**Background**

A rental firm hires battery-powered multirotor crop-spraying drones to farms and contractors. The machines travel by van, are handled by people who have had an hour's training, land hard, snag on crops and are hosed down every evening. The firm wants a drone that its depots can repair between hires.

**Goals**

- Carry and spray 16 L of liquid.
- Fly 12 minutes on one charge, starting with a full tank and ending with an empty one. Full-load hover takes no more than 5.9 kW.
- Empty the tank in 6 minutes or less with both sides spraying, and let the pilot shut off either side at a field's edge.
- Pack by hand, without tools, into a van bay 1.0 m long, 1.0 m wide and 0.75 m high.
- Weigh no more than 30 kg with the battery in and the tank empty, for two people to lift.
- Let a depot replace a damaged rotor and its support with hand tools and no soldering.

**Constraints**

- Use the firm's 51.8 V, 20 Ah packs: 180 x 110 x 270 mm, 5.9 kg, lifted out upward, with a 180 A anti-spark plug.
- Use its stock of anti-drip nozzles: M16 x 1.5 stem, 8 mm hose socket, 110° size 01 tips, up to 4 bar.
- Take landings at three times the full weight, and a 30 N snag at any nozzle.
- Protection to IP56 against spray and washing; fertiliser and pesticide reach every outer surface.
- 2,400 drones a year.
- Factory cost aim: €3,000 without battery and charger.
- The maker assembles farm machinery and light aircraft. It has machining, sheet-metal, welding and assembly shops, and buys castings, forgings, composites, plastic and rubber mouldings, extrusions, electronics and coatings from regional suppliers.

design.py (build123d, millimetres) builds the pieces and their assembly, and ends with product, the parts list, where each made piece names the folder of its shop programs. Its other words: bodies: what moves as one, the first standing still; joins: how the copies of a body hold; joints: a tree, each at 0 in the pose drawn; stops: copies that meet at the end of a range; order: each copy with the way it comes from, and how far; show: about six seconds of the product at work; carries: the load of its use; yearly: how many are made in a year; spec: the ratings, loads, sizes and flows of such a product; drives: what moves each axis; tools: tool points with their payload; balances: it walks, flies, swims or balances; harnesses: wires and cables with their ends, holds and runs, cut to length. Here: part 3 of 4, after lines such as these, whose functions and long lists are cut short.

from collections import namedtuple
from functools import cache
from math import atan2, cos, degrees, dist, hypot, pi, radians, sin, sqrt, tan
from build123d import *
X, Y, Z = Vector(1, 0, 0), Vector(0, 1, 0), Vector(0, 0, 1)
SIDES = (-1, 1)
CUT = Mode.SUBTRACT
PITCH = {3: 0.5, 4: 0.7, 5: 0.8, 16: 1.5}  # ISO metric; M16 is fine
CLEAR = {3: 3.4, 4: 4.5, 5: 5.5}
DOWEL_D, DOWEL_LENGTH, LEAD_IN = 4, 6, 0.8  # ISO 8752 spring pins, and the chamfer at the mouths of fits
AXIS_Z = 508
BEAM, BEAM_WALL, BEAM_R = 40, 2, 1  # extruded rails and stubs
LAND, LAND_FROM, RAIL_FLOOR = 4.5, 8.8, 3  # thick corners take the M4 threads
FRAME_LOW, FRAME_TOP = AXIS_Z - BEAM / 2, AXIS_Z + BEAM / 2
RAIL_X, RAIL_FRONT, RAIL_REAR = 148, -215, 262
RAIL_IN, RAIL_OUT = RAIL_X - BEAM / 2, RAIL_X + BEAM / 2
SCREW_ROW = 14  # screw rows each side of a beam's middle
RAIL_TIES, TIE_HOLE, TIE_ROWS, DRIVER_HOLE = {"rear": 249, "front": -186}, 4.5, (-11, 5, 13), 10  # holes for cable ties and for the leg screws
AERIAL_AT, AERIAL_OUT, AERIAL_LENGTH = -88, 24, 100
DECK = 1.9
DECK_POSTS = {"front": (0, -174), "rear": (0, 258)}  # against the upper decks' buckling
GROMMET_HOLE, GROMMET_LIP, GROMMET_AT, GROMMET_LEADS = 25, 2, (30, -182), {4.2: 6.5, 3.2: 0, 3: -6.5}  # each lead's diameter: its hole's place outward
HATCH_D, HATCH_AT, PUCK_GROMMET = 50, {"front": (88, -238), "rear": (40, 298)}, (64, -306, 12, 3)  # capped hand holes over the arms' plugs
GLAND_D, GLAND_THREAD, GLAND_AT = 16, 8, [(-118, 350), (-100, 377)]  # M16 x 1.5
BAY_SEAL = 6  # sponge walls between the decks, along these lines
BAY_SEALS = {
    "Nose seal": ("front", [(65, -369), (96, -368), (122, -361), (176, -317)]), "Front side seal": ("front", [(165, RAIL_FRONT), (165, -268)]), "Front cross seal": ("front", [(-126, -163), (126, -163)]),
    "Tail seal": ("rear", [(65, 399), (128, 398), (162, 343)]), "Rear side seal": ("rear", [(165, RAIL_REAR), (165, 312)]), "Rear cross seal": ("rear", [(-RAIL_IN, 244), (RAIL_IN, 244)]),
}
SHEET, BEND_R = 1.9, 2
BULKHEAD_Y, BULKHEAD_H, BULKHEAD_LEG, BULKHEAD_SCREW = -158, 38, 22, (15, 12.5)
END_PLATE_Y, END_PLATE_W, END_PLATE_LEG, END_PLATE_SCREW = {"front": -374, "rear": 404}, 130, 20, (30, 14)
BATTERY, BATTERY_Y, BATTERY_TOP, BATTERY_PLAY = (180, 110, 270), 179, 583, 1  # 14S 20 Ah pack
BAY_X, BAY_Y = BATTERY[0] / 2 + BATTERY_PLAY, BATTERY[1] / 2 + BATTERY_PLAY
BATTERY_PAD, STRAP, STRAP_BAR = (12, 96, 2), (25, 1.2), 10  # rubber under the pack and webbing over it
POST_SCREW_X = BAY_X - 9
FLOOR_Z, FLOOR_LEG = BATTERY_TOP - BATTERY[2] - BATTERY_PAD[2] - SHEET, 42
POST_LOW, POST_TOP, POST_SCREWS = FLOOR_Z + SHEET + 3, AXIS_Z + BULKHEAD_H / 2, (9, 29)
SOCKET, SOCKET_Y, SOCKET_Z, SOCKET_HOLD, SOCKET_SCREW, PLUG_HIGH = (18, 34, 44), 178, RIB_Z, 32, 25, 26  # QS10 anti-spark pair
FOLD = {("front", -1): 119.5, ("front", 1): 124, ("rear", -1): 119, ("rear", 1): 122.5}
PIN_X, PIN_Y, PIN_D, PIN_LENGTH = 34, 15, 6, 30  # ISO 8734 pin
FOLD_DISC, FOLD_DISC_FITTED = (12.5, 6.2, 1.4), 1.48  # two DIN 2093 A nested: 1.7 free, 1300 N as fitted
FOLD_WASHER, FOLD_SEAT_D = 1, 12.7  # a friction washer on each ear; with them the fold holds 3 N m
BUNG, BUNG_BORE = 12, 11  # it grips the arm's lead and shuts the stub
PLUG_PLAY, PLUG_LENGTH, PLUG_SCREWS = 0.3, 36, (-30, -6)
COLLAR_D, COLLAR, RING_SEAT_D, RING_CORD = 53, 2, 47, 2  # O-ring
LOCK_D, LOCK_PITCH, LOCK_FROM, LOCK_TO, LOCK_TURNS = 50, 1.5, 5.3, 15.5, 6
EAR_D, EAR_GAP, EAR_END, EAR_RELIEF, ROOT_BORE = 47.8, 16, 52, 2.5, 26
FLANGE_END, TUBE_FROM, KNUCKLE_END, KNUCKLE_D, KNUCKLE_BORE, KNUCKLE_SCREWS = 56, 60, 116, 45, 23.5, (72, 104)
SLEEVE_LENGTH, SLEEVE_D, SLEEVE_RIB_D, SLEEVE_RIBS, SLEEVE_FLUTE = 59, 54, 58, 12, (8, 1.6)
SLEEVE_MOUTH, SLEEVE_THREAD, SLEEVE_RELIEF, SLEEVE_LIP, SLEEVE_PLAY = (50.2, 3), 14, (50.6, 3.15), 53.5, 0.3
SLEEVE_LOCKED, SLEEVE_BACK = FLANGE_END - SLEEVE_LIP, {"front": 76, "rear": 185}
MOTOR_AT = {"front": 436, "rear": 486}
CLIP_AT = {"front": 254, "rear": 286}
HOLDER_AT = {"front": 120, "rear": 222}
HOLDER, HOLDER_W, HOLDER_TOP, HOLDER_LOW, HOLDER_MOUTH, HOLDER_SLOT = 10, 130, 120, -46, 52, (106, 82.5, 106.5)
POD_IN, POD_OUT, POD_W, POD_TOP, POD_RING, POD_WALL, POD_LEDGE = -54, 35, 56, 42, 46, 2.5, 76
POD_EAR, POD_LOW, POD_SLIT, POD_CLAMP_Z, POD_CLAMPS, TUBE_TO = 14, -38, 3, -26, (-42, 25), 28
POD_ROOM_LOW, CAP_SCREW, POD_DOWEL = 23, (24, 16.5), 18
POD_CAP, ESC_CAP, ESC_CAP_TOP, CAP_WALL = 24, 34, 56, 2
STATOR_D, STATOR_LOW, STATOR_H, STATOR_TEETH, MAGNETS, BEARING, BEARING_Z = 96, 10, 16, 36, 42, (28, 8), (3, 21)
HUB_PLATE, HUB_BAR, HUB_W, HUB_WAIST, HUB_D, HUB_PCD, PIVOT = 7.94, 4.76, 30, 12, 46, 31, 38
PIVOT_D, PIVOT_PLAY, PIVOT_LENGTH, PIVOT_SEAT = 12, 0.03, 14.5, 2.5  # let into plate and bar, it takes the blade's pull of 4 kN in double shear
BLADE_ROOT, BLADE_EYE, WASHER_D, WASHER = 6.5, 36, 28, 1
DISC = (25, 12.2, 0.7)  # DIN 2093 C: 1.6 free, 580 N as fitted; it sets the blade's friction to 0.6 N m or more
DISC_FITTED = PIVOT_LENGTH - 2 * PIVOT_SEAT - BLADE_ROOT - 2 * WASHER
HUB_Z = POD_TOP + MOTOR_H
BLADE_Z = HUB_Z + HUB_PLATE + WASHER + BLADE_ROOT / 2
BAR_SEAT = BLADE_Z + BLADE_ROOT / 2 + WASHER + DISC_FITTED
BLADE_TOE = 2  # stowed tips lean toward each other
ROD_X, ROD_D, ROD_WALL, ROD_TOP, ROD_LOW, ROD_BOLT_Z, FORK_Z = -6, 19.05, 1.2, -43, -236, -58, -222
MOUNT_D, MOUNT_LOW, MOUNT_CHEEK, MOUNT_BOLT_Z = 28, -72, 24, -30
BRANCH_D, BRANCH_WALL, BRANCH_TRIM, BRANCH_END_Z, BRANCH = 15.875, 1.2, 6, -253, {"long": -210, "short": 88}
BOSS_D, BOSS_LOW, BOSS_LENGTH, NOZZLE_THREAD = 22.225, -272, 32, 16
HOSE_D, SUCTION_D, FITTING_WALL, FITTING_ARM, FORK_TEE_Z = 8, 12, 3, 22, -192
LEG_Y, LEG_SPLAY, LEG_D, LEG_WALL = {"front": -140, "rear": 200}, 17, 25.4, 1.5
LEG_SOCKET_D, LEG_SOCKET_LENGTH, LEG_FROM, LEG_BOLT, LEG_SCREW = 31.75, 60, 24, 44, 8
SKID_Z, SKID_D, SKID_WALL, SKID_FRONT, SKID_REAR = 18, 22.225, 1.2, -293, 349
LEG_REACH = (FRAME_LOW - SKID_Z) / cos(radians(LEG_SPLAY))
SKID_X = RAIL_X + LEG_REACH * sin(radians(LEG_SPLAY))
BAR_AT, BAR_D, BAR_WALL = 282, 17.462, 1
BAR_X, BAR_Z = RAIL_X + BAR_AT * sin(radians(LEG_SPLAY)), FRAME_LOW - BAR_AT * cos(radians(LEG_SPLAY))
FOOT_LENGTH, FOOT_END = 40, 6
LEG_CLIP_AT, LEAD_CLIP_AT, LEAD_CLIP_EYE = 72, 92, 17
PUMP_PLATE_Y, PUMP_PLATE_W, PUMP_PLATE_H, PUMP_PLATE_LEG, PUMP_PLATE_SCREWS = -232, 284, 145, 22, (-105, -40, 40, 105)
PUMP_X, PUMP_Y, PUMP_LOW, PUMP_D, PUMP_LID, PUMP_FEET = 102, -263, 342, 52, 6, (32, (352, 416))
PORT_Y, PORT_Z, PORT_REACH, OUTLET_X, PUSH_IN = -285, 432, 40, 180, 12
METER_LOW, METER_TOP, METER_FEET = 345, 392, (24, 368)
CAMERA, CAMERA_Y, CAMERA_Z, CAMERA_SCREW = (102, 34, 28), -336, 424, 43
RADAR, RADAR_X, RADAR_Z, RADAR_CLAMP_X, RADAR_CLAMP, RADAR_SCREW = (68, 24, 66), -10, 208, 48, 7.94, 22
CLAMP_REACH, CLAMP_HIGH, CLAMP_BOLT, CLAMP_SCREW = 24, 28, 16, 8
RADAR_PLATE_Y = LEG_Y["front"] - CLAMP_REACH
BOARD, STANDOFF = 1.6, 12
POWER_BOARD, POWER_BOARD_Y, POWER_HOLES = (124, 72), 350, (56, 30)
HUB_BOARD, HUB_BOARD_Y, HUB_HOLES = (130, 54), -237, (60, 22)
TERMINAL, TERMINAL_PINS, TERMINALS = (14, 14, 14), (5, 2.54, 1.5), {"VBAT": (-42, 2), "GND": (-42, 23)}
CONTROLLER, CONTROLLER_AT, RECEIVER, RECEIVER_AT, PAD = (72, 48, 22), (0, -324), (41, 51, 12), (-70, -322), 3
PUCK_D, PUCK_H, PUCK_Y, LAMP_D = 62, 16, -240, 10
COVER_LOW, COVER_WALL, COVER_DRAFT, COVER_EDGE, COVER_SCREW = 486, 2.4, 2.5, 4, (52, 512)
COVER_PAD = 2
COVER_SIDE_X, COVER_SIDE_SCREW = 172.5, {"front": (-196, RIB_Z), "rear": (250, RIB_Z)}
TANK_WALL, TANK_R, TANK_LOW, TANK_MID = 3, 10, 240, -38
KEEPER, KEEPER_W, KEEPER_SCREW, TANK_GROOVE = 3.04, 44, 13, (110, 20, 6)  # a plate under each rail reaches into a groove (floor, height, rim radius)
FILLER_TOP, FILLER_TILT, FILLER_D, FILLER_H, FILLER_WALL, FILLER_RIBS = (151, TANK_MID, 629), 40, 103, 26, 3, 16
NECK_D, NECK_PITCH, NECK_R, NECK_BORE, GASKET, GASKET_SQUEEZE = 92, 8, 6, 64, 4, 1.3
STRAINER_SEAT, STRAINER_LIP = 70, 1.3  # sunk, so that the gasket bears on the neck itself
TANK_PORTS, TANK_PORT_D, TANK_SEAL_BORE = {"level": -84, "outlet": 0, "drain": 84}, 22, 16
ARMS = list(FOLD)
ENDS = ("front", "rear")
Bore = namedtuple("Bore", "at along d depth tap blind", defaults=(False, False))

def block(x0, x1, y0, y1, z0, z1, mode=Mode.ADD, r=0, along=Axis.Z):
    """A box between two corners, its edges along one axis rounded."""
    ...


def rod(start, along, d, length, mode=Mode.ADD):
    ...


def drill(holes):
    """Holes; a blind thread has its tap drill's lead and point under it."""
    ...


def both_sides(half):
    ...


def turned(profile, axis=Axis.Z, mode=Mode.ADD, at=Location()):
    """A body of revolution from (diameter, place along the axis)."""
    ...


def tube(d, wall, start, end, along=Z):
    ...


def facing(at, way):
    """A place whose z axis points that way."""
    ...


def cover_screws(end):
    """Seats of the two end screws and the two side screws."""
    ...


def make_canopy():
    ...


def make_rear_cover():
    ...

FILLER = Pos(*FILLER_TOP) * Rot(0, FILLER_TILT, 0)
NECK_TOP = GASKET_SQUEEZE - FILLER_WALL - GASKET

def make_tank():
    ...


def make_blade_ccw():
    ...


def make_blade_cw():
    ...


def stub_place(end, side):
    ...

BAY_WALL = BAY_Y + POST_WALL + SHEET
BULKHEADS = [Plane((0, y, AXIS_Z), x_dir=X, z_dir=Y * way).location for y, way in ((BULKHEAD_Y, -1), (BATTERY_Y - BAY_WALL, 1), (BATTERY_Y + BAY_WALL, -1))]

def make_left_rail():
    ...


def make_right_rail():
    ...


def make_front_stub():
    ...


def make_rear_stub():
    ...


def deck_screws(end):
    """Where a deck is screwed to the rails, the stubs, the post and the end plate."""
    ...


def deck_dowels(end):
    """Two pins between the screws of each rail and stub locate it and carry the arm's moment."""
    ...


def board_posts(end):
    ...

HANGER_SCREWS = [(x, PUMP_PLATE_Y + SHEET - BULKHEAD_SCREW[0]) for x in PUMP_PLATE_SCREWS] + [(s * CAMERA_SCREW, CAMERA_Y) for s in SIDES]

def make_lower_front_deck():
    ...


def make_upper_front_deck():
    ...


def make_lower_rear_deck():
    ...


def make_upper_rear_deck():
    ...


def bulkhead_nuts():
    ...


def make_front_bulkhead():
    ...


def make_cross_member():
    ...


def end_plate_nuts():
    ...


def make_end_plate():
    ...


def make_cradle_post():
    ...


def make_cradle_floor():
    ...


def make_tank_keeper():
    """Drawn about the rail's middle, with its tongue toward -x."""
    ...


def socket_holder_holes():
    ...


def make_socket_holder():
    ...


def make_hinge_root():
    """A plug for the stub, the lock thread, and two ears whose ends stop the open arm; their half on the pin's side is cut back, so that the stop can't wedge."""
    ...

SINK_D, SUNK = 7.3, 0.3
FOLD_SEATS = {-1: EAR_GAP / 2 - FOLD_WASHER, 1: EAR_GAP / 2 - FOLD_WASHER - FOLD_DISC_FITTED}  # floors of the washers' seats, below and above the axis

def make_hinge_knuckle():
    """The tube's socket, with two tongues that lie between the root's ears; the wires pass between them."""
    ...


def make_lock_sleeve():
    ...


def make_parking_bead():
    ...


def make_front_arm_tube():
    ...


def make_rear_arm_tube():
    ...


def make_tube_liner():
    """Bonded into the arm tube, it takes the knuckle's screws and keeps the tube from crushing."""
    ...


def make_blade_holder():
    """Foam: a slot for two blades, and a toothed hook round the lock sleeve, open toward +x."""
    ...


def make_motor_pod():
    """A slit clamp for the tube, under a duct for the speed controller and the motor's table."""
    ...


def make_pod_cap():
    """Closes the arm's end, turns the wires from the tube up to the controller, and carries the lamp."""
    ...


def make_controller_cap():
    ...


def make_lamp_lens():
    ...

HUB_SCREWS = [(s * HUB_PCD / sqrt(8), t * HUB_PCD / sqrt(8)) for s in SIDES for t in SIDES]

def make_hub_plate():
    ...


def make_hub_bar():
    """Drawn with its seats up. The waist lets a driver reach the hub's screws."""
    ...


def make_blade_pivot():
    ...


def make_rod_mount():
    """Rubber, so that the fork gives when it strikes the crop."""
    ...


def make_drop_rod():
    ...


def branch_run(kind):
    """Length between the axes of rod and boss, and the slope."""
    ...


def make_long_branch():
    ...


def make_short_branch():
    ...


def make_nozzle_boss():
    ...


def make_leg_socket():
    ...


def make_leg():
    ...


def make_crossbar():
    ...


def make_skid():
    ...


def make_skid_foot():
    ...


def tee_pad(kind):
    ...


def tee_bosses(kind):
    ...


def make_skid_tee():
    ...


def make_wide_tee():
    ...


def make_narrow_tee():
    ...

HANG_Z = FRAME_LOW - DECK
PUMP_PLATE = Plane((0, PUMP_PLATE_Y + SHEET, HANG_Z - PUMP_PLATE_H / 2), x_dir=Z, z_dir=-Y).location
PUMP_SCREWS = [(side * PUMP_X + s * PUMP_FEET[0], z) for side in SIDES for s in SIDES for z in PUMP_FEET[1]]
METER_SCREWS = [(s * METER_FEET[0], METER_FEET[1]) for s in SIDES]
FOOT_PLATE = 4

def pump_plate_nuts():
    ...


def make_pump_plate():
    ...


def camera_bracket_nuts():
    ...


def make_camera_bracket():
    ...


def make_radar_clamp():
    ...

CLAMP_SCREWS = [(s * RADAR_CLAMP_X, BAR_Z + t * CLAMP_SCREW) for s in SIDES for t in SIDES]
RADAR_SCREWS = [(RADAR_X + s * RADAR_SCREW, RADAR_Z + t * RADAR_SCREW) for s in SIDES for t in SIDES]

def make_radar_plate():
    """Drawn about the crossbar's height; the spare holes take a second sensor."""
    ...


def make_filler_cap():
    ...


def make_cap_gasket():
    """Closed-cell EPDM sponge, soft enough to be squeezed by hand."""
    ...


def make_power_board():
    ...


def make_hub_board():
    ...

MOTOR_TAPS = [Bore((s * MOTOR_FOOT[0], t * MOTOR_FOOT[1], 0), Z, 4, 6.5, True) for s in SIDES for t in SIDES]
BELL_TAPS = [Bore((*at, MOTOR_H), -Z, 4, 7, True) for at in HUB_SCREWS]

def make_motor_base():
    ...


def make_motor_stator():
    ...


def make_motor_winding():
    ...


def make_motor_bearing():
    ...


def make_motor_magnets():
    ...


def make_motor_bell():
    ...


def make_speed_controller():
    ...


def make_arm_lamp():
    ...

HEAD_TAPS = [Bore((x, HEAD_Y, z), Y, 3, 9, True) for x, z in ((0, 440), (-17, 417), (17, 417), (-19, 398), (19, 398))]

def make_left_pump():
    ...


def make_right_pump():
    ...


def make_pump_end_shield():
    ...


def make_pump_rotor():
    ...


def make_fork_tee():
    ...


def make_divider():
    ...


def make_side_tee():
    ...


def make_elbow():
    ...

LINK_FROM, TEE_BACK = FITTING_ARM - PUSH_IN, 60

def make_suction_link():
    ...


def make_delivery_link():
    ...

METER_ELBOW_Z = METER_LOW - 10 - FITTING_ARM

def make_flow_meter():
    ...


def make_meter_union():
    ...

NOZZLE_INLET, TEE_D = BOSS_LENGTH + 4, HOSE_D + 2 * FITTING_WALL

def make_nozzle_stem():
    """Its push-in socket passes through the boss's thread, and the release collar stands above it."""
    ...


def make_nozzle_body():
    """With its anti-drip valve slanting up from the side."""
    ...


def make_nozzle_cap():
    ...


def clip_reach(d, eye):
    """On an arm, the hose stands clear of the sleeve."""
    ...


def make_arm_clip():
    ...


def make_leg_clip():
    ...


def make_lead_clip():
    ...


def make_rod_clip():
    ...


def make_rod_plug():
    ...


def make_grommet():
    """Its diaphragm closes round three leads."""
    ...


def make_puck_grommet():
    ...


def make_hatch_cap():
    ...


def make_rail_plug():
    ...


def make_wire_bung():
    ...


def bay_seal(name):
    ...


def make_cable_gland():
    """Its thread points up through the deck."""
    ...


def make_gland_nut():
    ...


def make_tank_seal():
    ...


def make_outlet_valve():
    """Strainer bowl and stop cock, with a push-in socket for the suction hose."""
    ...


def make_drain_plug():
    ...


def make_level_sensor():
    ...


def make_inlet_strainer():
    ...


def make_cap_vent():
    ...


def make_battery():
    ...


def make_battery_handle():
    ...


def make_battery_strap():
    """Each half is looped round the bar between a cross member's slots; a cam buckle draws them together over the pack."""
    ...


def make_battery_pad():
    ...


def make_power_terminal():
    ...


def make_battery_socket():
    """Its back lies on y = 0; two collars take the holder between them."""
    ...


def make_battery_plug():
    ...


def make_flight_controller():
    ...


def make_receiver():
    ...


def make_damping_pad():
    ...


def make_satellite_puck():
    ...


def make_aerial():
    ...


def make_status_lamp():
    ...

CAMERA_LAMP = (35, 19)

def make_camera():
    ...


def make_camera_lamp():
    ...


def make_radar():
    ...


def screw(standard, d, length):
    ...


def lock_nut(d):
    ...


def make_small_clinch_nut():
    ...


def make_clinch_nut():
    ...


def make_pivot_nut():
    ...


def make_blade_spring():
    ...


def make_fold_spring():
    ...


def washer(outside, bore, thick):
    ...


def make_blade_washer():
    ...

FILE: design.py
def make_friction_washer():
    return washer(*FOLD_DISC[:2], FOLD_WASHER)


def make_cover_pad():
    with BuildPart() as part:
        tube(9, (9 - CLEAR[3]) / 2, 0, COVER_PAD)
    return part.part


def make_spring_pin():
    with BuildPart() as part:
        turned([(2.4, 0), (DOWEL_D - 0.4, 0), (DOWEL_D, 0.6), (DOWEL_D, DOWEL_LENGTH - 0.6), (DOWEL_D - 0.4, DOWEL_LENGTH), (2.4, DOWEL_LENGTH)])
        block(0, DOWEL_D, -0.2, 0.2, 0, DOWEL_LENGTH, CUT)
    return part.part


def make_hinge_pin():
    with BuildPart() as part:
        rod((0, 0, 0), Z, PIN_D, PIN_LENGTH)
        chamfer(part.edges().filter_by(GeomType.CIRCLE), 0.6)
    return part.part


def make_lock_ring():
    with BuildPart() as part:
        Torus((RING_SEAT_D + RING_CORD) / 2, RING_CORD / 2)
    return part.part


DECK_POST_TAPS = [Bore((0, 0, 0), Z, 4, 10), Bore((0, 0, BEAM), -Z, 4, 10)]
STANDOFF_TAPS = [Bore((0, 0, 0), Z, 3, STANDOFF / 2), Bore((0, 0, STANDOFF), -Z, 3, STANDOFF / 2)]


def hexagon_standoff(across, length, taps):
    with BuildPart() as part:
        rod((0, 0, 0), Z, 1.18 * across, length)
        chamfer(part.edges().filter_by(GeomType.CIRCLE), 0.08 * across)
        with BuildSketch():
            RegularPolygon(across / 2, 6, major_radius=False, rotation=30)
        extrude(amount=length, mode=Mode.INTERSECT)
        drill(taps)
    return part.part


def make_deck_post():
    return hexagon_standoff(7, BEAM, DECK_POST_TAPS)


def make_standoff():
    return hexagon_standoff(5.5, STANDOFF, STANDOFF_TAPS)


# Where every copy stands. Pieces of the arms are listed arm by arm: front left, front right, rear left, rear right.

def fold_sense(end, side):
    """1 where the arm folds anticlockwise, seen from above; that arm's rotor turns clockwise."""
    return side if end == "front" else -side


def handed(arm):
    """Both hinge halves are turned over for an arm that folds clockwise."""
    return Rot(90 - 90 * fold_sense(*arm), 0, 0)


def root_place(arm):
    return stub_place(*arm) * handed(arm)


def arm_place(arm):
    pin = Vector(PIN_X, PIN_Y * fold_sense(*arm), 0)
    return stub_place(*arm) * Pos(pin) * Rot(0, 0, FOLD[arm] * fold_sense(*arm)) * Pos(-pin)


def pod_place(arm):
    return arm_place(arm) * Pos(MOTOR_AT[arm[0]], 0, 0)


def leg_place(arm):
    end, side = arm
    return Pos(side * RAIL_X, LEG_Y[end], FRAME_LOW) * Rot(0, 0, 90 - 90 * side) * Rot(0, -LEG_SPLAY, 0)


def on(frame, *places, arms=ARMS):
    return [frame(arm) * place for arm in arms for place in places or [Location()]]


def across(x):
    """A place on the arm's axis whose z points outward."""
    return Plane.YZ.offset(x).location


def rod_clip_place(arm):
    return pod_place(arm) * Pos(ROD_X, 0, FORK_TEE_Z + 14) * Rot(0, 0, -90 * fold_sense(*arm))


def fork_tee_place(arm):
    return pod_place(arm) * Pos(ROD_X, -fold_sense(*arm) * clip_reach(ROD_D, TEE_D), FORK_TEE_Z)


HERE, OVER = Location(), Rot(180, 0, 0)
FRONT, REAR = ARMS[:2], ARMS[2:]
CLOCKWISE = [arm for arm in ARMS if fold_sense(*arm) > 0]
ANTICLOCKWISE = [arm for arm in ARMS if fold_sense(*arm) < 0]
MOTOR = Pos(0, 0, POD_TOP)
BLADES = [Pos(0, s * PIVOT, BLADE_Z) * Rot(0, 0, 180 + s * BLADE_TOE) for s in SIDES]
NOZZLES = [Pos(ROD_X + x, 0, BOSS_LOW) * Rot(0, 0, 180 * (x < 0)) for x in BRANCH.values()]
POD_ENDS = [across(POD_OUT), Rot(0, 0, 180) * across(-POD_IN)]
END_PLATES = [Plane((0, y, AXIS_Z), x_dir=Z, z_dir=Y * -y).location for y in END_PLATE_Y.values()]
SOCKET_PLACE = Pos(-RAIL_OUT, SOCKET_Y, SOCKET_Z) * Rot(0, 0, 90)
BATTERY_PLACE = Pos(0, BATTERY_Y, BATTERY_TOP - BATTERY[2])
CAMERA_PLACE, RADAR_PLACE = Pos(0, CAMERA_Y, CAMERA_Z), Pos(RADAR_X, RADAR_PLATE_Y - SHEET, RADAR_Z)
SKID_TEES = [Plane((0, 0, -LEG_REACH), x_dir=Y * s, z_dir=X * s).location for s in SIDES]
WIDE_TEE, NARROW_TEE = (Plane((0, 0, -BAR_AT), x_dir=Z * s, z_dir=Y * -s).location for s in SIDES)
SIDE_TEES = [Pos(-OUTLET_X, PORT_Y, PORT_Z), Pos(OUTLET_X, PORT_Y + TEE_BACK, PORT_Z) * Rot(0, 0, -90)]
TANK_PORT = {name: Pos(x, TANK_MID, TANK_LOW) for name, x in TANK_PORTS.items()}
DECK_SEATS = [facing((*at, AXIS_Z + up * (BEAM / 2 + DECK)), Z * up) for up in SIDES for end in ENDS for at in deck_screws(end)]
CAMERA_BRACKET = Pos(0, CAMERA_Y, HANG_Z) * OVER
KEEPERS = [Pos(s * RAIL_X, TANK_MID, FRAME_LOW - KEEPER) * Rot(0, 0, 90 - 90 * s) for s in SIDES]
PUMPS = {"Left pump": -1, "Right pump": 1}
BOARD_TOP = FRAME_LOW + STANDOFF + BOARD
CLINCHED = {
    "Front bulkhead-1": (BULKHEADS[0], bulkhead_nuts()), "Cross member-1": (BULKHEADS[1], bulkhead_nuts()), "Cross member-2": (BULKHEADS[2], bulkhead_nuts()),
    "End plate-1": (END_PLATES[0], end_plate_nuts()), "End plate-2": (END_PLATES[1], end_plate_nuts()),
    "Pump plate-1": (PUMP_PLATE, pump_plate_nuts()), "Camera bracket-1": (CAMERA_BRACKET, camera_bracket_nuts()),
}
CLINCH_SEATS = {name: [(plate, place * facing(Vector(h.at) + h.along * h.depth, h.along)) for plate, (place, holes) in CLINCHED.items() for h in holes if h.d == d]
                for name, d in (("Small clinch nut", 3), ("Clinch nut", 4))}


def tee_bolts(arm, nut):
    """Seats of the bolts through a leg's two tees and their tubes. Heads face forward and outward."""
    halves = [(leg_place(arm) * SKID_TEES[1], "skid"), (leg_place(arm) * NARROW_TEE, "narrow") if arm[1] > 0 else (leg_place(arm) * WIDE_TEE, "wide")]
    way = -1 if nut else 1
    return [half * boss * facing((0, 0, way * tee_pad(kind)), Z * way) for half, kind in halves for boss in tee_bosses(kind)]


PLACES = {
    "Left rail": [Pos(-RAIL_X, 0, AXIS_Z)],
    "Right rail": [Pos(RAIL_X, 0, AXIS_Z)],
    "Front bulkhead": BULKHEADS[:1],
    "Cross member": BULKHEADS[1:],
    "Bulkhead screw": [b * facing((side * RAIL_OUT, s * BULKHEAD_SCREW[1], BULKHEAD_SCREW[0]), X * side) for side in SIDES for b in BULKHEADS for s in SIDES],
    "Cradle post": [Pos(s * BAY_X, BATTERY_Y + t * BAY_Y, (POST_LOW + POST_TOP) / 2) * Rot(90 - 90 * t, 90 - 90 * s, 0) for s in SIDES for t in SIDES],
    "Cradle floor": [Pos(0, BATTERY_Y, FLOOR_Z) * Rot(0, 0, 90)],
    "Cradle screw": [facing((s * POST_SCREW_X, BATTERY_Y + t * BAY_WALL, end + way * z), Y * t) for end, way in ((POST_TOP, -1), (POST_LOW, 1)) for z in POST_SCREWS for s in SIDES for t in SIDES],
    "Lower front deck": [Pos(0, 0, HANG_Z)],
    "Lower rear deck": [Pos(0, 0, HANG_Z)],
    "Upper front deck": [Pos(0, 0, FRAME_TOP)],
    "Upper rear deck": [Pos(0, 0, FRAME_TOP)],
    "Deck post": [Pos(*at, FRAME_LOW) for at in DECK_POSTS.values()],
    "Deck screw": DECK_SEATS,
    "Deck pin": [facing((*at, AXIS_Z + up * (BEAM / 2 + DECK)), Z * -up) for up in SIDES for end in ENDS for at in deck_dowels(end)],
    "Grommet": [Pos(s * GROMMET_AT[0], GROMMET_AT[1], FRAME_LOW) * Rot(0, 0, 90 - 90 * s) * OVER for s in SIDES],
    "Puck grommet": [Pos(*PUCK_GROMMET[:2], FRAME_TOP + DECK) * OVER],
    "Hatch cap": [Pos(*at, FRAME_TOP + DECK) * OVER for end in ENDS for at in both_sides([HATCH_AT[end]])],
    "Cable gland": [Pos(*at, HANG_Z) for at in GLAND_AT],
    "Gland nut": [Pos(*at, FRAME_LOW) for at in GLAND_AT],
    **{name: [Pos(0, 0, AXIS_Z) * Rot(0, turn, 0) for turn in ((0,) if line[0][0] < 0 else (0, 180))] for name, (_, line) in BAY_SEALS.items()},
    "Rail plug": [*[Pos(side * RAIL_X, LEG_Y[end] + s * LEG_SCREW, FRAME_TOP) for end, side in ARMS for s in SIDES], END_PLATES[0] * Pos(COVER_SCREW[1] - AXIS_Z, 0, 0) * OVER],  # the last shuts the nose's spare lamp hole
    "End plate": END_PLATES,
    "Front stub": [stub_place(*arm) for arm in FRONT],
    "Rear stub": [stub_place(*arm) for arm in REAR],
    "Hinge root": on(root_place),
    "Root screw": on(root_place, *[facing((x, s * SCREW_ROW, up * BEAM / 2), Z * up) for x in PLUG_SCREWS for s in SIDES for up in SIDES]),
    "Lock ring": on(root_place, across(LOCK_FROM - RING_CORD / 2 - 0.2)),
    "Hinge pin": on(root_place, Pos(PIN_X, PIN_Y, -PIN_LENGTH / 2)),
    "Hinge knuckle": [arm_place(arm) * handed(arm) for arm in ARMS],
    "Fold spring": [arm_place(arm) * handed(arm) * Pos(PIN_X, PIN_Y, FOLD_SEATS[1]) for arm in ARMS],
    "Friction washer": [arm_place(arm) * handed(arm) * facing((PIN_X, PIN_Y, s * FOLD_SEATS[-1]), Z * s) for arm in ARMS for s in SIDES],
    "Wire bung": on(root_place, across(2 - PLUG_LENGTH)),
    "Parking bead": [arm_place(arm) * across(SLEEVE_LOCKED + SLEEVE_BACK[arm[0]] + (SLEEVE_LIP + SLEEVE_LENGTH) / 2) for arm in ARMS],
    "Front arm tube": on(arm_place, arms=FRONT),
    "Rear arm tube": on(arm_place, arms=REAR),
    "Tube liner": on(arm_place),
    "Tube screw": on(arm_place, *[facing((x, s * (KNUCKLE_D / 2 - SUNK), 0), Y * s) for x in KNUCKLE_SCREWS for s in SIDES]),
    "Lock sleeve": [arm_place(arm) * Pos(SLEEVE_LOCKED + SLEEVE_BACK[arm[0]], 0, 0) for arm in ARMS],
    "Arm clip": [arm_place(arm) * across(CLIP_AT[arm[0]]) * Rot(0, 0, -90) for arm in ARMS],
    "Blade holder": [arm_place(arm) * across(HOLDER_AT[arm[0]]) * Rot(0, 90 - 90 * fold_sense(*arm), 0) * Pos(0, 0, -HOLDER / 2) for arm in ARMS],
    "Motor pod": on(pod_place),
    "Pod screw": on(pod_place, *[facing((x, POD_EAR / 2, POD_CLAMP_Z), Y) for x in POD_CLAMPS]),
    "Pod pin": on(pod_place, *[facing((POD_DOWEL, s * POD_RING / 2, 0), Y * -s) for s in SIDES]),
    "Speed controller": on(pod_place),
    "Pod cap": on(pod_place, POD_ENDS[0]),
    "Controller cap": on(pod_place, POD_ENDS[1]),
    "Cap screw": on(pod_place, *[end * Pos(s * CAP_SCREW[0], CAP_SCREW[1], CAP_WALL) for end in POD_ENDS for s in SIDES]),
    "Arm lamp": on(pod_place, across(POD_OUT + POD_CAP - CAP_WALL)),
    "Lamp lens": on(pod_place, across(POD_OUT + POD_CAP)),
    "Motor base": on(pod_place, MOTOR),
    "Motor stator": on(pod_place, MOTOR),
    "Motor winding": on(pod_place, MOTOR),
    "Motor bearing": on(pod_place, *[MOTOR * Pos(0, 0, z) for z in BEARING_Z]),
    "Motor bell": on(pod_place, MOTOR),
    "Motor magnets": on(pod_place, MOTOR),
    "Motor screw": on(pod_place, *[Pos(*tap.at[:2], POD_TOP - POD_WALL) * OVER for tap in MOTOR_TAPS]),
    "Hub plate": on(pod_place, Pos(0, 0, HUB_Z)),
    "Hub screw": on(pod_place, *[Pos(*at, HUB_Z + HUB_PLATE) for at in HUB_SCREWS]),
    "Blade washer": on(pod_place, *[Pos(0, s * PIVOT, z) for z in (HUB_Z + HUB_PLATE, BLADE_Z + BLADE_ROOT / 2) for s in SIDES]),
    "Blade CW": on(pod_place, *BLADES, arms=CLOCKWISE),
    "Blade CCW": on(pod_place, *BLADES, arms=ANTICLOCKWISE),
    "Blade pivot": on(pod_place, *[Pos(0, s * PIVOT, HUB_Z + HUB_PLATE - PIVOT_SEAT) for s in SIDES]),
    "Pivot nut": on(pod_place, *[Pos(0, s * PIVOT, HUB_Z) * OVER for s in SIDES]),
    "Hub bar": on(pod_place, Pos(0, 0, BAR_SEAT + HUB_BAR) * OVER),
    "Blade spring": on(pod_place, *[Pos(0, s * PIVOT, BAR_SEAT - DISC_FITTED) for s in SIDES]),
    "Pivot screw": on(pod_place, *[Pos(0, s * PIVOT, BAR_SEAT + HUB_BAR) for s in SIDES]),
    "Rod mount": on(pod_place, Pos(ROD_X, 0, 0)),
    "Mount bolt": on(pod_place, *[facing((ROD_X, MOUNT_CHEEK / 2, z), Y) for z in (MOUNT_BOLT_Z, ROD_BOLT_Z)]),
    "Mount nut": on(pod_place, *[facing((ROD_X, -MOUNT_CHEEK / 2, z), -Y) for z in (MOUNT_BOLT_Z, ROD_BOLT_Z)]),
    "Drop rod": on(pod_place, Pos(ROD_X, 0, 0)),
    "Rod plug": on(pod_place, Pos(ROD_X, 0, ROD_LOW)),
    "Long branch": on(pod_place, Pos(ROD_X, 0, FORK_Z) * Rot(0, 0, 180) * Rot(0, branch_run("long")[1], 0)),
    "Short branch": on(pod_place, Pos(ROD_X, 0, FORK_Z) * Rot(0, branch_run("short")[1], 0)),
    "Nozzle boss": on(pod_place, *NOZZLES),
    "Nozzle stem": on(pod_place, *NOZZLES),
    "Nozzle body": on(pod_place, *NOZZLES),
    "Nozzle cap": on(pod_place, *[place * Rot(0, 0, 90) for place in NOZZLES]),
    "Rod clip": on(rod_clip_place),
    "Fork tee": on(fork_tee_place),
    "Leg socket": on(leg_place),
    "Leg screw": [Pos(side * RAIL_X, LEG_Y[end] + s * LEG_SCREW, FRAME_LOW + RAIL_FLOOR) for end, side in ARMS for s in SIDES],
    "Leg": on(leg_place),
    "Leg bolt": [leg_place(arm) * facing((0, -arm[1] * LEG_SOCKET_D / 2, -LEG_BOLT), Y * -arm[1]) for arm in ARMS],
    "Leg nut": [leg_place(arm) * facing((0, arm[1] * LEG_SOCKET_D / 2, -LEG_BOLT), Y * arm[1]) for arm in ARMS],
    "Leg clip": on(leg_place, Pos(0, 0, -LEG_CLIP_AT)),
    "Lead clip": [leg_place(REAR[0]) * Pos(0, 0, -LEAD_CLIP_AT) * Rot(0, 0, 180)],
    "Crossbar": [Pos(0, y, BAR_Z) for y in LEG_Y.values()],
    "Wide tee": on(leg_place, WIDE_TEE),
    "Narrow tee": on(leg_place, NARROW_TEE),
    "Skid": [Pos(s * SKID_X, 0, SKID_Z) * Rot(0, -s * LEG_SPLAY, 0) for s in SIDES],
    "Skid tee": on(leg_place, *SKID_TEES),
    "Tee bolt": [seat for arm in ARMS for seat in tee_bolts(arm, False)],
    "Tee nut": [seat for arm in ARMS for seat in tee_bolts(arm, True)],
    "Skid foot": [facing((s * SKID_X, y - way * (FOOT_LENGTH - FOOT_END), SKID_Z), Y * way) for s in SIDES for y, way in ((SKID_FRONT, -1), (SKID_REAR, 1))],
    "Pump plate": [PUMP_PLATE],
    "Camera bracket": [CAMERA_BRACKET],
    **{name: [seat for _, seat in seats] for name, seats in CLINCH_SEATS.items()},
    "Hanger screw": [Pos(*at, FRAME_LOW) for at in HANGER_SCREWS],
    **{name: [Pos(s * PUMP_X, 0, 0)] for name, s in PUMPS.items()},
    **{f"{name} {part}": [Pos(s * PUMP_X, PUMP_Y, PUMP_LOW)] for name, s in PUMPS.items() for part in ("shield", "rotor")},
    "Head screw": [Pos(s * PUMP_X, 0, 0) * facing(tap.at, -Y) for s in SIDES for tap in HEAD_TAPS],
    "Foot screw": [facing((x, PUMP_PLATE_Y - FOOT_PLATE, z), -Y) for x, z in METER_SCREWS + PUMP_SCREWS],
    "Flow meter": [HERE],
    "Meter union": [Pos(0, PORT_Y, METER_LOW)],
    "Divider": [Pos(0, PORT_Y, PORT_Z)],
    "Suction link": [facing((0, PORT_Y, PORT_Z), X * s) for s in SIDES],
    "Delivery link": [*[facing((s * OUTLET_X, PORT_Y, PORT_Z), X * -s) for s in SIDES], facing(SIDE_TEES[1].position, -Y)],

    "Elbow": [Pos(0, PORT_Y, METER_ELBOW_Z) * Rot(0, -90, 0), Pos(OUTLET_X, PORT_Y, PORT_Z) * Rot(0, 180, 0)],
    "Side tee": SIDE_TEES,
    "Camera": [CAMERA_PLACE],
    "Camera lamp": [CAMERA_PLACE * facing((s * CAMERA_LAMP[0], -CAMERA[1] / 2, 0), -Y) for s in SIDES],
    "Camera screw": [CAMERA_PLACE * facing((s * (CAMERA[0] / 2 + SHEET), 0, 0), X * s) for s in SIDES],
    "Radar clamp": [Pos(0, LEG_Y["front"], BAR_Z) * across(s * RADAR_CLAMP_X - RADAR_CLAMP / 2) for s in SIDES],
    "Clamp screw": [Pos(s * RADAR_CLAMP_X, LEG_Y["front"] + CLAMP_BOLT, BAR_Z + CLAMP_HIGH / 2) for s in SIDES],
    "Radar plate": [Pos(0, RADAR_PLATE_Y, BAR_Z) * Rot(90, 0, 0)],
    "Radar": [RADAR_PLACE],
    "Radar screw": [facing((x, RADAR_PLATE_Y - SHEET, z), -Y) for x, z in CLAMP_SCREWS] + [facing((x, RADAR_PLATE_Y, z), Y) for x, z in RADAR_SCREWS],
    "Aerial": [stub_place(*arm) * Pos(AERIAL_AT, 0, -BEAM / 2) for arm in FRONT],
    "Aerial screw": [stub_place(*arm) * Pos(AERIAL_AT, s * SCREW_ROW, BEAM / 2) for arm in FRONT for s in SIDES],
    "Standoff": [Pos(*at, FRAME_LOW) for end in ENDS for at in board_posts(end)],
    "Board screw": [facing((*at, z), Z * up) for z, up in ((HANG_Z, -1), (BOARD_TOP, 1)) for end in ENDS for at in board_posts(end)],
    "Hub board": [Pos(0, HUB_BOARD_Y, FRAME_LOW + STANDOFF)],
    "Power board": [Pos(0, POWER_BOARD_Y, FRAME_LOW + STANDOFF)],
    "Power terminal": [Pos(x, POWER_BOARD_Y + y, BOARD_TOP) for x, y in TERMINALS.values()],
    "Damping pad": [Pos(*CONTROLLER_AT, FRAME_LOW), Pos(*RECEIVER_AT, FRAME_LOW), Pos(0, PUCK_Y, FRAME_TOP + DECK)],
    "Flight controller": [Pos(*CONTROLLER_AT, FRAME_LOW + PAD)],
    "Receiver": [Pos(*RECEIVER_AT, FRAME_LOW + PAD)],
    "Satellite puck": [Pos(0, PUCK_Y, FRAME_TOP + DECK + PAD)],
    "Status lamp": [END_PLATES[1] * Pos(COVER_SCREW[1] - AXIS_Z, 0, 0)],
    "Battery socket": [SOCKET_PLACE],
    "Socket holder": [SOCKET_PLACE],
    "Holder screw": [SOCKET_PLACE * facing(hole.at, Y) for hole in socket_holder_holes()],
    "Battery": [BATTERY_PLACE],
    "Battery handle": [BATTERY_PLACE],
    "Battery plug": [SOCKET_PLACE],
    "Battery pad": [Pos(s * (BATTERY[0] - BATTERY_PAD[0]) / 2, BATTERY_Y, FLOOR_Z + SHEET) for s in SIDES],
    "Battery strap": [Pos(0, BATTERY_Y, AXIS_Z)],
    "Tank": [HERE],
    "Tank keeper": KEEPERS,
    "Keeper screw": [keeper * Pos(SCREW_ROW, s * KEEPER_SCREW, 0) * OVER for keeper in KEEPERS for s in SIDES],
    "Tank seal": list(TANK_PORT.values()),
    "Level sensor": [TANK_PORT["level"]],
    "Outlet valve": [TANK_PORT["outlet"]],
    "Drain plug": [TANK_PORT["drain"]],
    "Inlet strainer": [FILLER * Pos(0, 0, NECK_TOP - STRAINER_LIP)],
    "Cap gasket": [FILLER * Pos(0, 0, -FILLER_WALL - GASKET)],
    "Filler cap": [FILLER],
    "Cap vent": [FILLER],
    "Cover pad": [*[facing((s * COVER_SCREW[0], y, COVER_SCREW[1]), Y * y) for y in END_PLATE_Y.values() for s in SIDES], *[facing((s * RAIL_OUT, *at), X * s) for s in SIDES for at in COVER_SIDE_SCREW.values()]],
    "Canopy": [HERE],
    "Rear cover": [HERE],
    "Cover screw": [seat for end in ENDS for seat in cover_screws(end)],
}
# Every screw without a lock nut is set in threadlocker, or has a nylon patch where it touches ABS or PC
SCREWS = {
    "Bulkhead screw": ("ISO7380", 4, 45), "Cradle screw": ("ISO7380", 3, 5), "Deck screw": ("ISO7380", 4, 6), "Hanger screw": ("ISO7380", 4, 6), "Holder screw": ("ISO7380", 4, 6),
    "Root screw": ("ISO4762", 4, 10), "Tube screw": ("ISO10642", 3, 8), "Pod screw": ("ISO4762", 4, 14), "Cap screw": ("ISO4762", 3, 8), "Motor screw": ("ISO4762", 4, 8),
    "Hub screw": ("ISO4762", 4, 14), "Mount bolt": ("ISO7380", 4, 30), "Leg screw": ("ISO4762", 5, 12), "Leg bolt": ("ISO4762", 4, 40), "Tee bolt": ("ISO7380", 4, 40),
    "Head screw": ("ISO7380", 3, 8), "Foot screw": ("ISO4762", 3, 8), "Camera screw": ("ISO4762", 3, 8), "Clamp screw": ("ISO4762", 3, 25),
    "Radar screw": ("ISO7380", 3, 8), "Aerial screw": ("ISO4762", 4, 45), "Board screw": ("ISO7380", 3, 6), "Cover screw": ("ISO4762", 3, 8),
    "Pivot screw": ("ISO4762", 5, 25), "Keeper screw": ("ISO7380", 4, 8),
}
NUTS = {"Mount nut": 4, "Leg nut": 4, "Tee nut": 4}


def placed(name, piece):
    return [place * piece for place in PLACES[name]]


def screws(name):
    return placed(name, screw(*SCREWS[name]))


def nuts(name):
    return placed(name, lock_nut(NUTS[name]))


if __name__ == "__main__":
    assembly = Compound(children=[
        *placed("Left rail", make_left_rail()),  # Left rail
        *placed("Right rail", make_right_rail()),  # Right rail
        *placed("Front bulkhead", make_front_bulkhead()),  # Front bulkhead
        *placed("Cross member", make_cross_member()),  # Cross member
        *screws("Bulkhead screw"),  # Bulkhead screw
        *placed("Cradle post", make_cradle_post()),  # Cradle post
        *placed("Cradle floor", make_cradle_floor()),  # Cradle floor
        *screws("Cradle screw"),  # Cradle screw
        *placed("Lower front deck", make_lower_front_deck()),  # Lower front deck
        *placed("Lower rear deck", make_lower_rear_deck()),  # Lower rear deck
        *placed("Upper front deck", make_upper_front_deck()),  # Upper front deck
        *placed("Upper rear deck", make_upper_rear_deck()),  # Upper rear deck
        *placed("Deck post", make_deck_post()),  # Deck post
        *screws("Deck screw"),  # Deck screw
        *placed("Deck pin", make_spring_pin()),  # Deck pin
        *placed("Grommet", make_grommet()),  # Grommet
        *placed("Puck grommet", make_puck_grommet()),  # Puck grommet
        *placed("Hatch cap", make_hatch_cap()),  # Hatch cap
        *placed("Cable gland", make_cable_gland()),  # Cable gland
        *placed("Gland nut", make_gland_nut()),  # Gland nut
        *placed("Nose seal", bay_seal("Nose seal")),  # Nose seal
        *placed("Front side seal", bay_seal("Front side seal")),  # Front side seal
        *placed("Front cross seal", bay_seal("Front cross seal")),  # Front cross seal
        *placed("Tail seal", bay_seal("Tail seal")),  # Tail seal
        *placed("Rear side seal", bay_seal("Rear side seal")),  # Rear side seal
        *placed("Rear cross seal", bay_seal("Rear cross seal")),  # Rear cross seal
        *placed("Rail plug", make_rail_plug()),  # Rail plug
        *placed("End plate", make_end_plate()),  # End plate
        *placed("Front stub", make_front_stub()),  # Front stub
        *placed("Rear stub", make_rear_stub()),  # Rear stub
        *placed("Hinge root", make_hinge_root()),  # Hinge root
        *screws("Root screw"),  # Root screw
        *placed("Lock ring", make_lock_ring()),  # Lock ring
        *placed("Hinge pin", make_hinge_pin()),  # Hinge pin
        *placed("Hinge knuckle", make_hinge_knuckle()),  # Hinge knuckle
        *placed("Fold spring", make_fold_spring()),  # Fold spring
        *placed("Friction washer", make_friction_washer()),  # Friction washer
        *placed("Wire bung", make_wire_bung()),  # Wire bung
        *placed("Parking bead", make_parking_bead()),  # Parking bead
        *placed("Front arm tube", make_front_arm_tube()),  # Front arm tube
        *placed("Rear arm tube", make_rear_arm_tube()),  # Rear arm tube
        *placed("Tube liner", make_tube_liner()),  # Tube liner
        *screws("Tube screw"),  # Tube screw
        *placed("Lock sleeve", make_lock_sleeve()),  # Lock sleeve
        *placed("Arm clip", make_arm_clip()),  # Arm clip
        *placed("Blade holder", make_blade_holder()),  # Blade holder
        *placed("Motor pod", make_motor_pod()),  # Motor pod
        *screws("Pod screw"),  # Pod screw
        *placed("Pod pin", make_spring_pin()),  # Pod pin
        *placed("Speed controller", make_speed_controller()),  # Speed controller
        *placed("Pod cap", make_pod_cap()),  # Pod cap
        *placed("Controller cap", make_controller_cap()),  # Controller cap
        *screws("Cap screw"),  # Cap screw
        *placed("Arm lamp", make_arm_lamp()),  # Arm lamp
        *placed("Lamp lens", make_lamp_lens()),  # Lamp lens
        *placed("Motor base", make_motor_base()),  # Motor base
        *placed("Motor stator", make_motor_stator()),  # Motor stator
        *placed("Motor winding", make_motor_winding()),  # Motor winding
        *placed("Motor bearing", make_motor_bearing()),  # Motor bearing
        *placed("Motor bell", make_motor_bell()),  # Motor bell
        *placed("Motor magnets", make_motor_magnets()),  # Motor magnets
        *screws("Motor screw"),  # Motor screw
        *placed("Hub plate", make_hub_plate()),  # Hub plate
        *screws("Hub screw"),  # Hub screw
        *placed("Blade washer", make_blade_washer()),  # Blade washer
        *placed("Blade CW", make_blade_cw()),  # Blade CW
        *placed("Blade CCW", make_blade_ccw()),  # Blade CCW
        *placed("Blade pivot", make_blade_pivot()),  # Blade pivot
        *placed("Pivot nut", make_pivot_nut()),  # Pivot nut
        *placed("Hub bar", make_hub_bar()),  # Hub bar
        *placed("Blade spring", make_blade_spring()),  # Blade spring
        *screws("Pivot screw"),  # Pivot screw
        *placed("Rod mount", make_rod_mount()),  # Rod mount
        *screws("Mount bolt"),  # Mount bolt
        *nuts("Mount nut"),  # Mount nut
        *placed("Drop rod", make_drop_rod()),  # Drop rod
        *placed("Rod plug", make_rod_plug()),  # Rod plug
        *placed("Long branch", make_long_branch()),  # Long branch
        *placed("Short branch", make_short_branch()),  # Short branch
        *placed("Nozzle boss", make_nozzle_boss()),  # Nozzle boss
        *placed("Nozzle stem", make_nozzle_stem()),  # Nozzle stem
        *placed("Nozzle body", make_nozzle_body()),  # Nozzle body
        *placed("Nozzle cap", make_nozzle_cap()),  # Nozzle cap
        *placed("Rod clip", make_rod_clip()),  # Rod clip
        *placed("Fork tee", make_fork_tee()),  # Fork tee
        *placed("Leg socket", make_leg_socket()),  # Leg socket
        *screws("Leg screw"),  # Leg screw
        *placed("Leg", make_leg()),  # Leg
        *screws("Leg bolt"),  # Leg bolt
        *nuts("Leg nut"),  # Leg nut
        *placed("Leg clip", make_leg_clip()),  # Leg clip
        *placed("Lead clip", make_lead_clip()),  # Lead clip
        *placed("Crossbar", make_crossbar()),  # Crossbar
        *placed("Wide tee", make_wide_tee()),  # Wide tee
        *placed("Narrow tee", make_narrow_tee()),  # Narrow tee
        *placed("Skid", make_skid()),  # Skid
        *placed("Skid tee", make_skid_tee()),  # Skid tee
        *screws("Tee bolt"),  # Tee bolt
        *nuts("Tee nut"),  # Tee nut
        *placed("Skid foot", make_skid_foot()),  # Skid foot
        *placed("Pump plate", make_pump_plate()),  # Pump plate
        *placed("Camera bracket", make_camera_bracket()),  # Camera bracket
        *placed("Small clinch nut", make_small_clinch_nut()),  # Small clinch nut
        *placed("Clinch nut", make_clinch_nut()),  # Clinch nut
        *screws("Hanger screw"),  # Hanger screw
        *placed("Left pump", make_left_pump()),  # Left pump
        *placed("Left pump shield", make_pump_end_shield()),  # Left pump shield
        *placed("Left pump rotor", make_pump_rotor()),  # Left pump rotor
        *placed("Right pump", make_right_pump()),  # Right pump
        *placed("Right pump shield", make_pump_end_shield()),  # Right pump shield
        *placed("Right pump rotor", make_pump_rotor()),  # Right pump rotor
        *screws("Head screw"),  # Head screw
        *screws("Foot screw"),  # Foot screw
        *placed("Flow meter", make_flow_meter()),  # Flow meter
        *placed("Meter union", make_meter_union()),  # Meter union
        *placed("Divider", make_divider()),  # Divider
        *placed("Suction link", make_suction_link()),  # Suction link
        *placed("Delivery link", make_delivery_link()),  # Delivery link
        *placed("Elbow", make_elbow()),  # Elbow
        *placed("Side tee", make_side_tee()),  # Side tee
        *placed("Camera", make_camera()),  # Camera
        *placed("Camera lamp", make_camera_lamp()),  # Camera lamp
        *screws("Camera screw"),  # Camera screw
        *placed("Radar clamp", make_radar_clamp()),  # Radar clamp
        *screws("Clamp screw"),  # Clamp screw
        *placed("Radar plate", make_radar_plate()),  # Radar plate
        *placed("Radar", make_radar()),  # Radar
        *screws("Radar screw"),  # Radar screw
        *placed("Aerial", make_aerial()),  # Aerial
        *screws("Aerial screw"),  # Aerial screw
        *placed("Standoff", make_standoff()),  # Standoff
        *screws("Board screw"),  # Board screw
        *placed("Hub board", make_hub_board()),  # Hub board
        *placed("Power board", make_power_board()),  # Power board
        *placed("Power terminal", make_power_terminal()),  # Power terminal
        *placed("Damping pad", make_damping_pad()),  # Damping pad
        *placed("Flight controller", make_flight_controller()),  # Flight controller
        *placed("Receiver", make_receiver()),  # Receiver
        *placed("Satellite puck", make_satellite_puck()),  # Satellite puck
        *placed("Status lamp", make_status_lamp()),  # Status lamp
        *placed("Battery socket", make_battery_socket()),  # Battery socket
        *placed("Socket holder", make_socket_holder()),  # Socket holder
        *screws("Holder screw"),  # Holder screw
        *placed("Battery", make_battery()),  # Battery
        *placed("Battery handle", make_battery_handle()),  # Battery handle
        *placed("Battery plug", make_battery_plug()),  # Battery plug
        *placed("Battery pad", make_battery_pad()),  # Battery pad
        *placed("Battery strap", make_battery_strap()),  # Battery strap
        *placed("Tank", make_tank()),  # Tank
        *placed("Tank keeper", make_tank_keeper()),  # Tank keeper
        *screws("Keeper screw"),  # Keeper screw
        *placed("Tank seal", make_tank_seal()),  # Tank seal
        *placed("Level sensor", make_level_sensor()),  # Level sensor
        *placed("Outlet valve", make_outlet_valve()),  # Outlet valve
        *placed("Drain plug", make_drain_plug()),  # Drain plug
        *placed("Inlet strainer", make_inlet_strainer()),  # Inlet strainer
        *placed("Cap gasket", make_cap_gasket()),  # Cap gasket
        *placed("Filler cap", make_filler_cap()),  # Filler cap
        *placed("Cap vent", make_cap_vent()),  # Cap vent
        *placed("Cover pad", make_cover_pad()),  # Cover pad
        *placed("Canopy", make_canopy()),  # Canopy
        *placed("Rear cover", make_rear_cover()),  # Rear cover
        *screws("Cover screw"),  # Cover screw
    ])


# Pieces

def made(material, finish, *names):
    return {name: {"folder": name.lower().replace(" ", "_"), "material": material, "finish": finish} for name in names}


def bought(what, material, finish, grams, taps=(), **more):
    threads = [{"male": False, "d": h.d, "pitch": PITCH[h.d], "from": h.at, "to": Vector(h.at) + h.along * h.depth} for h in taps]
    return {"bought": what, "material": material, "finish": finish, "grams": grams, **({"threads": threads} if taps else {}), **more}


def thread(male, d, pitch, start, end):
    return [{"male": male, "d": d, "pitch": pitch, "from": start, "to": end}]


BLACK, ANODISED, YELLOW, WHITE = "black plastic", "black anodised", "#f7e400 plastic", "#ececea plastic"
OUTRUNNER = "brushless outrunner motor 9616, 110 KV, 52 V, 2000 W, 4000 W peak, IPX7"
PUMP = "brushless motor 52 V 60 W with diaphragm pump head, 5 L/min"
NOZZLE = "anti-drip pressure nozzle, 110-01 flat fan, M16 x 1.5 stem with 8 mm push-in socket"
PACK = "lithium battery pack 14S 51.8 V 20 Ah with protection, fuse, thermistor and switch"
FPV = "FPV camera with two LED lamps, 12 V 4 W"
METER = "turbine flow meter 0.3 to 6 L/min, 5 V"
PIECES = {
    **made("aluminium 6061-T6", ANODISED, "Left rail", "Right rail", "Front stub", "Rear stub", "Hinge root", "Hinge knuckle", "Lock sleeve", "Leg socket", "Skid", "Radar clamp"),
    **made("aluminium 6063-T6", ANODISED, "Cradle post", "Socket holder", "Tube liner", "Motor pod", "Drop rod", "Long branch", "Short branch", "Nozzle boss"),
    **made("aluminium 5052-H32", ANODISED, "Front bulkhead", "Cross member", "End plate", "Cradle floor", "Pump plate", "Camera bracket", "Radar plate", "Tank keeper"),
    **made("aluminium 6061-T6", "aluminium", "Hub plate", "Hub bar"),
    **made("stainless steel 303", "stainless steel", "Blade pivot"),
    **made("aluminium 6061-T6", ANODISED, "Lower front deck", "Upper front deck", "Lower rear deck", "Upper rear deck", "Front arm tube", "Rear arm tube", "Crossbar"),
    **made("aluminium 7075-T6", ANODISED, "Leg"),
    **made("PA6-GF30", BLACK, "Pod cap", "Controller cap", "Skid tee", "Wide tee", "Narrow tee"),
    **made("PPS-GF40", "#46474a plastic", "Blade CW", "Blade CCW"),
    **made("ABS", YELLOW, "Canopy", "Rear cover"),
    **made("HDPE", WHITE, "Tank"),
    **made("PP", BLACK, "Filler cap"),
    **made("PC", "clear", "Lamp lens"),
    **made("rubber EPDM", "black rubber", "Rod mount", "Skid foot", "Parking bead"),
    **made("foam", "#333335 rubber", "Blade holder", "Cap gasket"),
    **made("FR4", "green plastic", "Power board", "Hub board"),
    **{name: {"bought": f"{standard} M{d}x{length}", "finish": "stainless steel"} for name, (standard, d, length) in SCREWS.items()},
    **{name: {"bought": f"ISO10511 M{d}", "finish": "stainless steel"} for name, d in NUTS.items()},
    "Hinge pin": bought(f"hardened dowel pin {PIN_D} m6 x {PIN_LENGTH}, stainless steel C1, ISO 8734", "stainless steel 420", "stainless steel", 6.7),
    "Small clinch nut": {"bought": "CLINCH M3"},
    "Clinch nut": {"bought": "CLINCH M4"},
    "Pivot nut": {"bought": "CLINCH M5"},
    "Blade spring": bought("stainless disc spring {} x {} x {} to DIN 2093 C, as fitted".format(*DISC), "stainless spring steel 301", "stainless steel", 2.1),
    "Fold spring": bought("two nested disc springs DIN 2093 A, {} x {} x 0.7".format(*FOLD_DISC), "stainless spring steel 301", "stainless steel", 1),
    "Friction washer": bought(f"phenolic friction washer {FOLD_DISC[1]} x {FOLD_DISC[0]} x {FOLD_WASHER}", "phenolic laminate", "#5a3a22 plastic", 0.13),
    **{name: bought(f"slotted spring pin {DOWEL_D} x {DOWEL_LENGTH}, stainless steel, ISO 8752", "stainless spring steel 301", "stainless steel", 0.35) for name in ("Deck pin", "Pod pin")},
    "Deck post": bought("hexagon standoff M4 x 40, female-female, 7 across flats, brass", "brass", "brass", 12.8, DECK_POST_TAPS),
    "Lock ring": {"bought": f"ORING {RING_SEAT_D}x{RING_CORD}"},
    "Blade washer": bought(f"steel-backed PTFE thrust washer {DISC[1]} x {WASHER_D} x {WASHER}", "PTFE", WHITE, 3.4),
    "Standoff": bought("hexagon standoff M3 x 12, female-female, 5.5 across flats, brass", "brass", "brass", 2.1, STANDOFF_TAPS),
    "Grommet": bought(f"split rubber grommet for three leads, {GROMMET_HOLE} mm hole, 2 mm panel", "rubber EPDM", "black rubber", 4, flexible=True),
    "Puck grommet": bought("split rubber grommet for a {2} mm hole, {2} x {3}, 2 mm panel".format(*PUCK_GROMMET), "rubber EPDM", "black rubber", 1, flexible=True),
    "Hatch cap": bought(f"rubber blanking grommet for a {HATCH_D} mm hole, 2 mm panel", "rubber EPDM", "black rubber", 8, flexible=True),
    "Rail plug": bought(f"flush rubber plug for a {DRIVER_HOLE} mm hole", "rubber EPDM", "black rubber", 0.5),
    "Wire bung": bought(f"split rubber cable bung for a {ROOT_BORE} mm bore and a {BUNG_BORE} mm cable", "rubber EPDM", "black rubber", 7),
    "Cable gland": bought("nylon gland M16 x 1.5, IP68, as tightened on an 8.5 mm cable", "PA6", BLACK, 7, threads=thread(True, GLAND_D, PITCH[GLAND_D], (0, 0, 0), (0, 0, GLAND_THREAD))),
    "Gland nut": bought("nylon lock nut M16 x 1.5 for a cable gland", "PA6", BLACK, 1.3, [Bore((0, 0, 0), Z, GLAND_D, 5)]),
    **{name: bought(f"self-adhesive closed-cell EPDM sponge strip {BAY_SEAL} x {BEAM + 2}, {long} long", "foam", "black rubber", round(0.035 * long, 1))
       for name, (_, line) in BAY_SEALS.items() for long in [round(sum(map(dist, line, line[1:])))]},
    "Tank seal": bought(f"rubber tank grommet for a {TANK_PORT_D} mm hole, {TANK_WALL} mm wall", "rubber EPDM", "black rubber", 3, flexible=True),
    "Cap vent": bought("rubber umbrella vent valve for a 6 mm hole", "rubber EPDM", "grey rubber", 1, flexible=True),
    "Cover pad": bought("self-adhesive rubber spacer 3.4 x 9 x 2", "rubber EPDM", "black rubber", 0.2),
    "Damping pad": bought("double-sided foam pad 40 x 40 x 3", "foam", "grey rubber", 1),
    "Motor base": bought(OUTRUNNER, "aluminium", ANODISED, 110, MOTOR_TAPS),
    "Motor stator": bought(OUTRUNNER, "steel", "steel", 260),
    "Motor winding": bought(OUTRUNNER, "copper", "copper", 150),
    "Motor bearing": bought(OUTRUNNER, "steel", "steel", 21),
    "Motor bell": bought(OUTRUNNER, "aluminium", ANODISED, 170, BELL_TAPS),
    "Motor magnets": bought(OUTRUNNER, "steel", "chrome", 70),
    "Speed controller": bought("potted FOC speed controller 14S 80 A, 120 A peak, with M4 phase terminals", "aluminium", ANODISED, 110),
    "Arm lamp": bought("LED navigation lamp 5 V 1 W", "PC", "#e6dcc0 plastic", 5),
    **{f"{name}{part}": bought(f"{PUMP}, outlet on the {name.split()[0].lower()}", *words) for name in PUMPS
       for part, words in (("", ("PA6-GF30", BLACK, 280, HEAD_TAPS)), (" shield", ("aluminium", ANODISED, 20)), (" rotor", ("steel", "steel", 85)))},
    "Flow meter": bought(METER, "acetal (POM)", WHITE, 50),
    "Meter union": bought(METER, "brass", "brass", 20),
    "Divider": bought("push-in tee 12 mm", "acetal (POM)", BLACK, 18),
    "Side tee": bought("push-in reducing tee 12-8-8 mm", "acetal (POM)", BLACK, 14),
    "Fork tee": bought("push-in tee 8 mm", "acetal (POM)", BLACK, 10),
    "Elbow": bought("push-in union elbow 12 mm", "acetal (POM)", BLACK, 14),
    "Suction link": bought("PU tube 12 x 8, 64 long", "TPU", "clear", 5),
    "Delivery link": bought("PU tube 12 x 8, 40 long", "TPU", "clear", 3),
    "Nozzle stem": bought(NOZZLE, "brass", "brass", 24, threads=thread(True, NOZZLE_THREAD, PITCH[NOZZLE_THREAD], (0, 0, 0), (0, 0, 14))),
    "Nozzle body": bought(NOZZLE, "PP", BLACK, 22),
    "Nozzle cap": bought(NOZZLE, "acetal (POM)", YELLOW, 7),
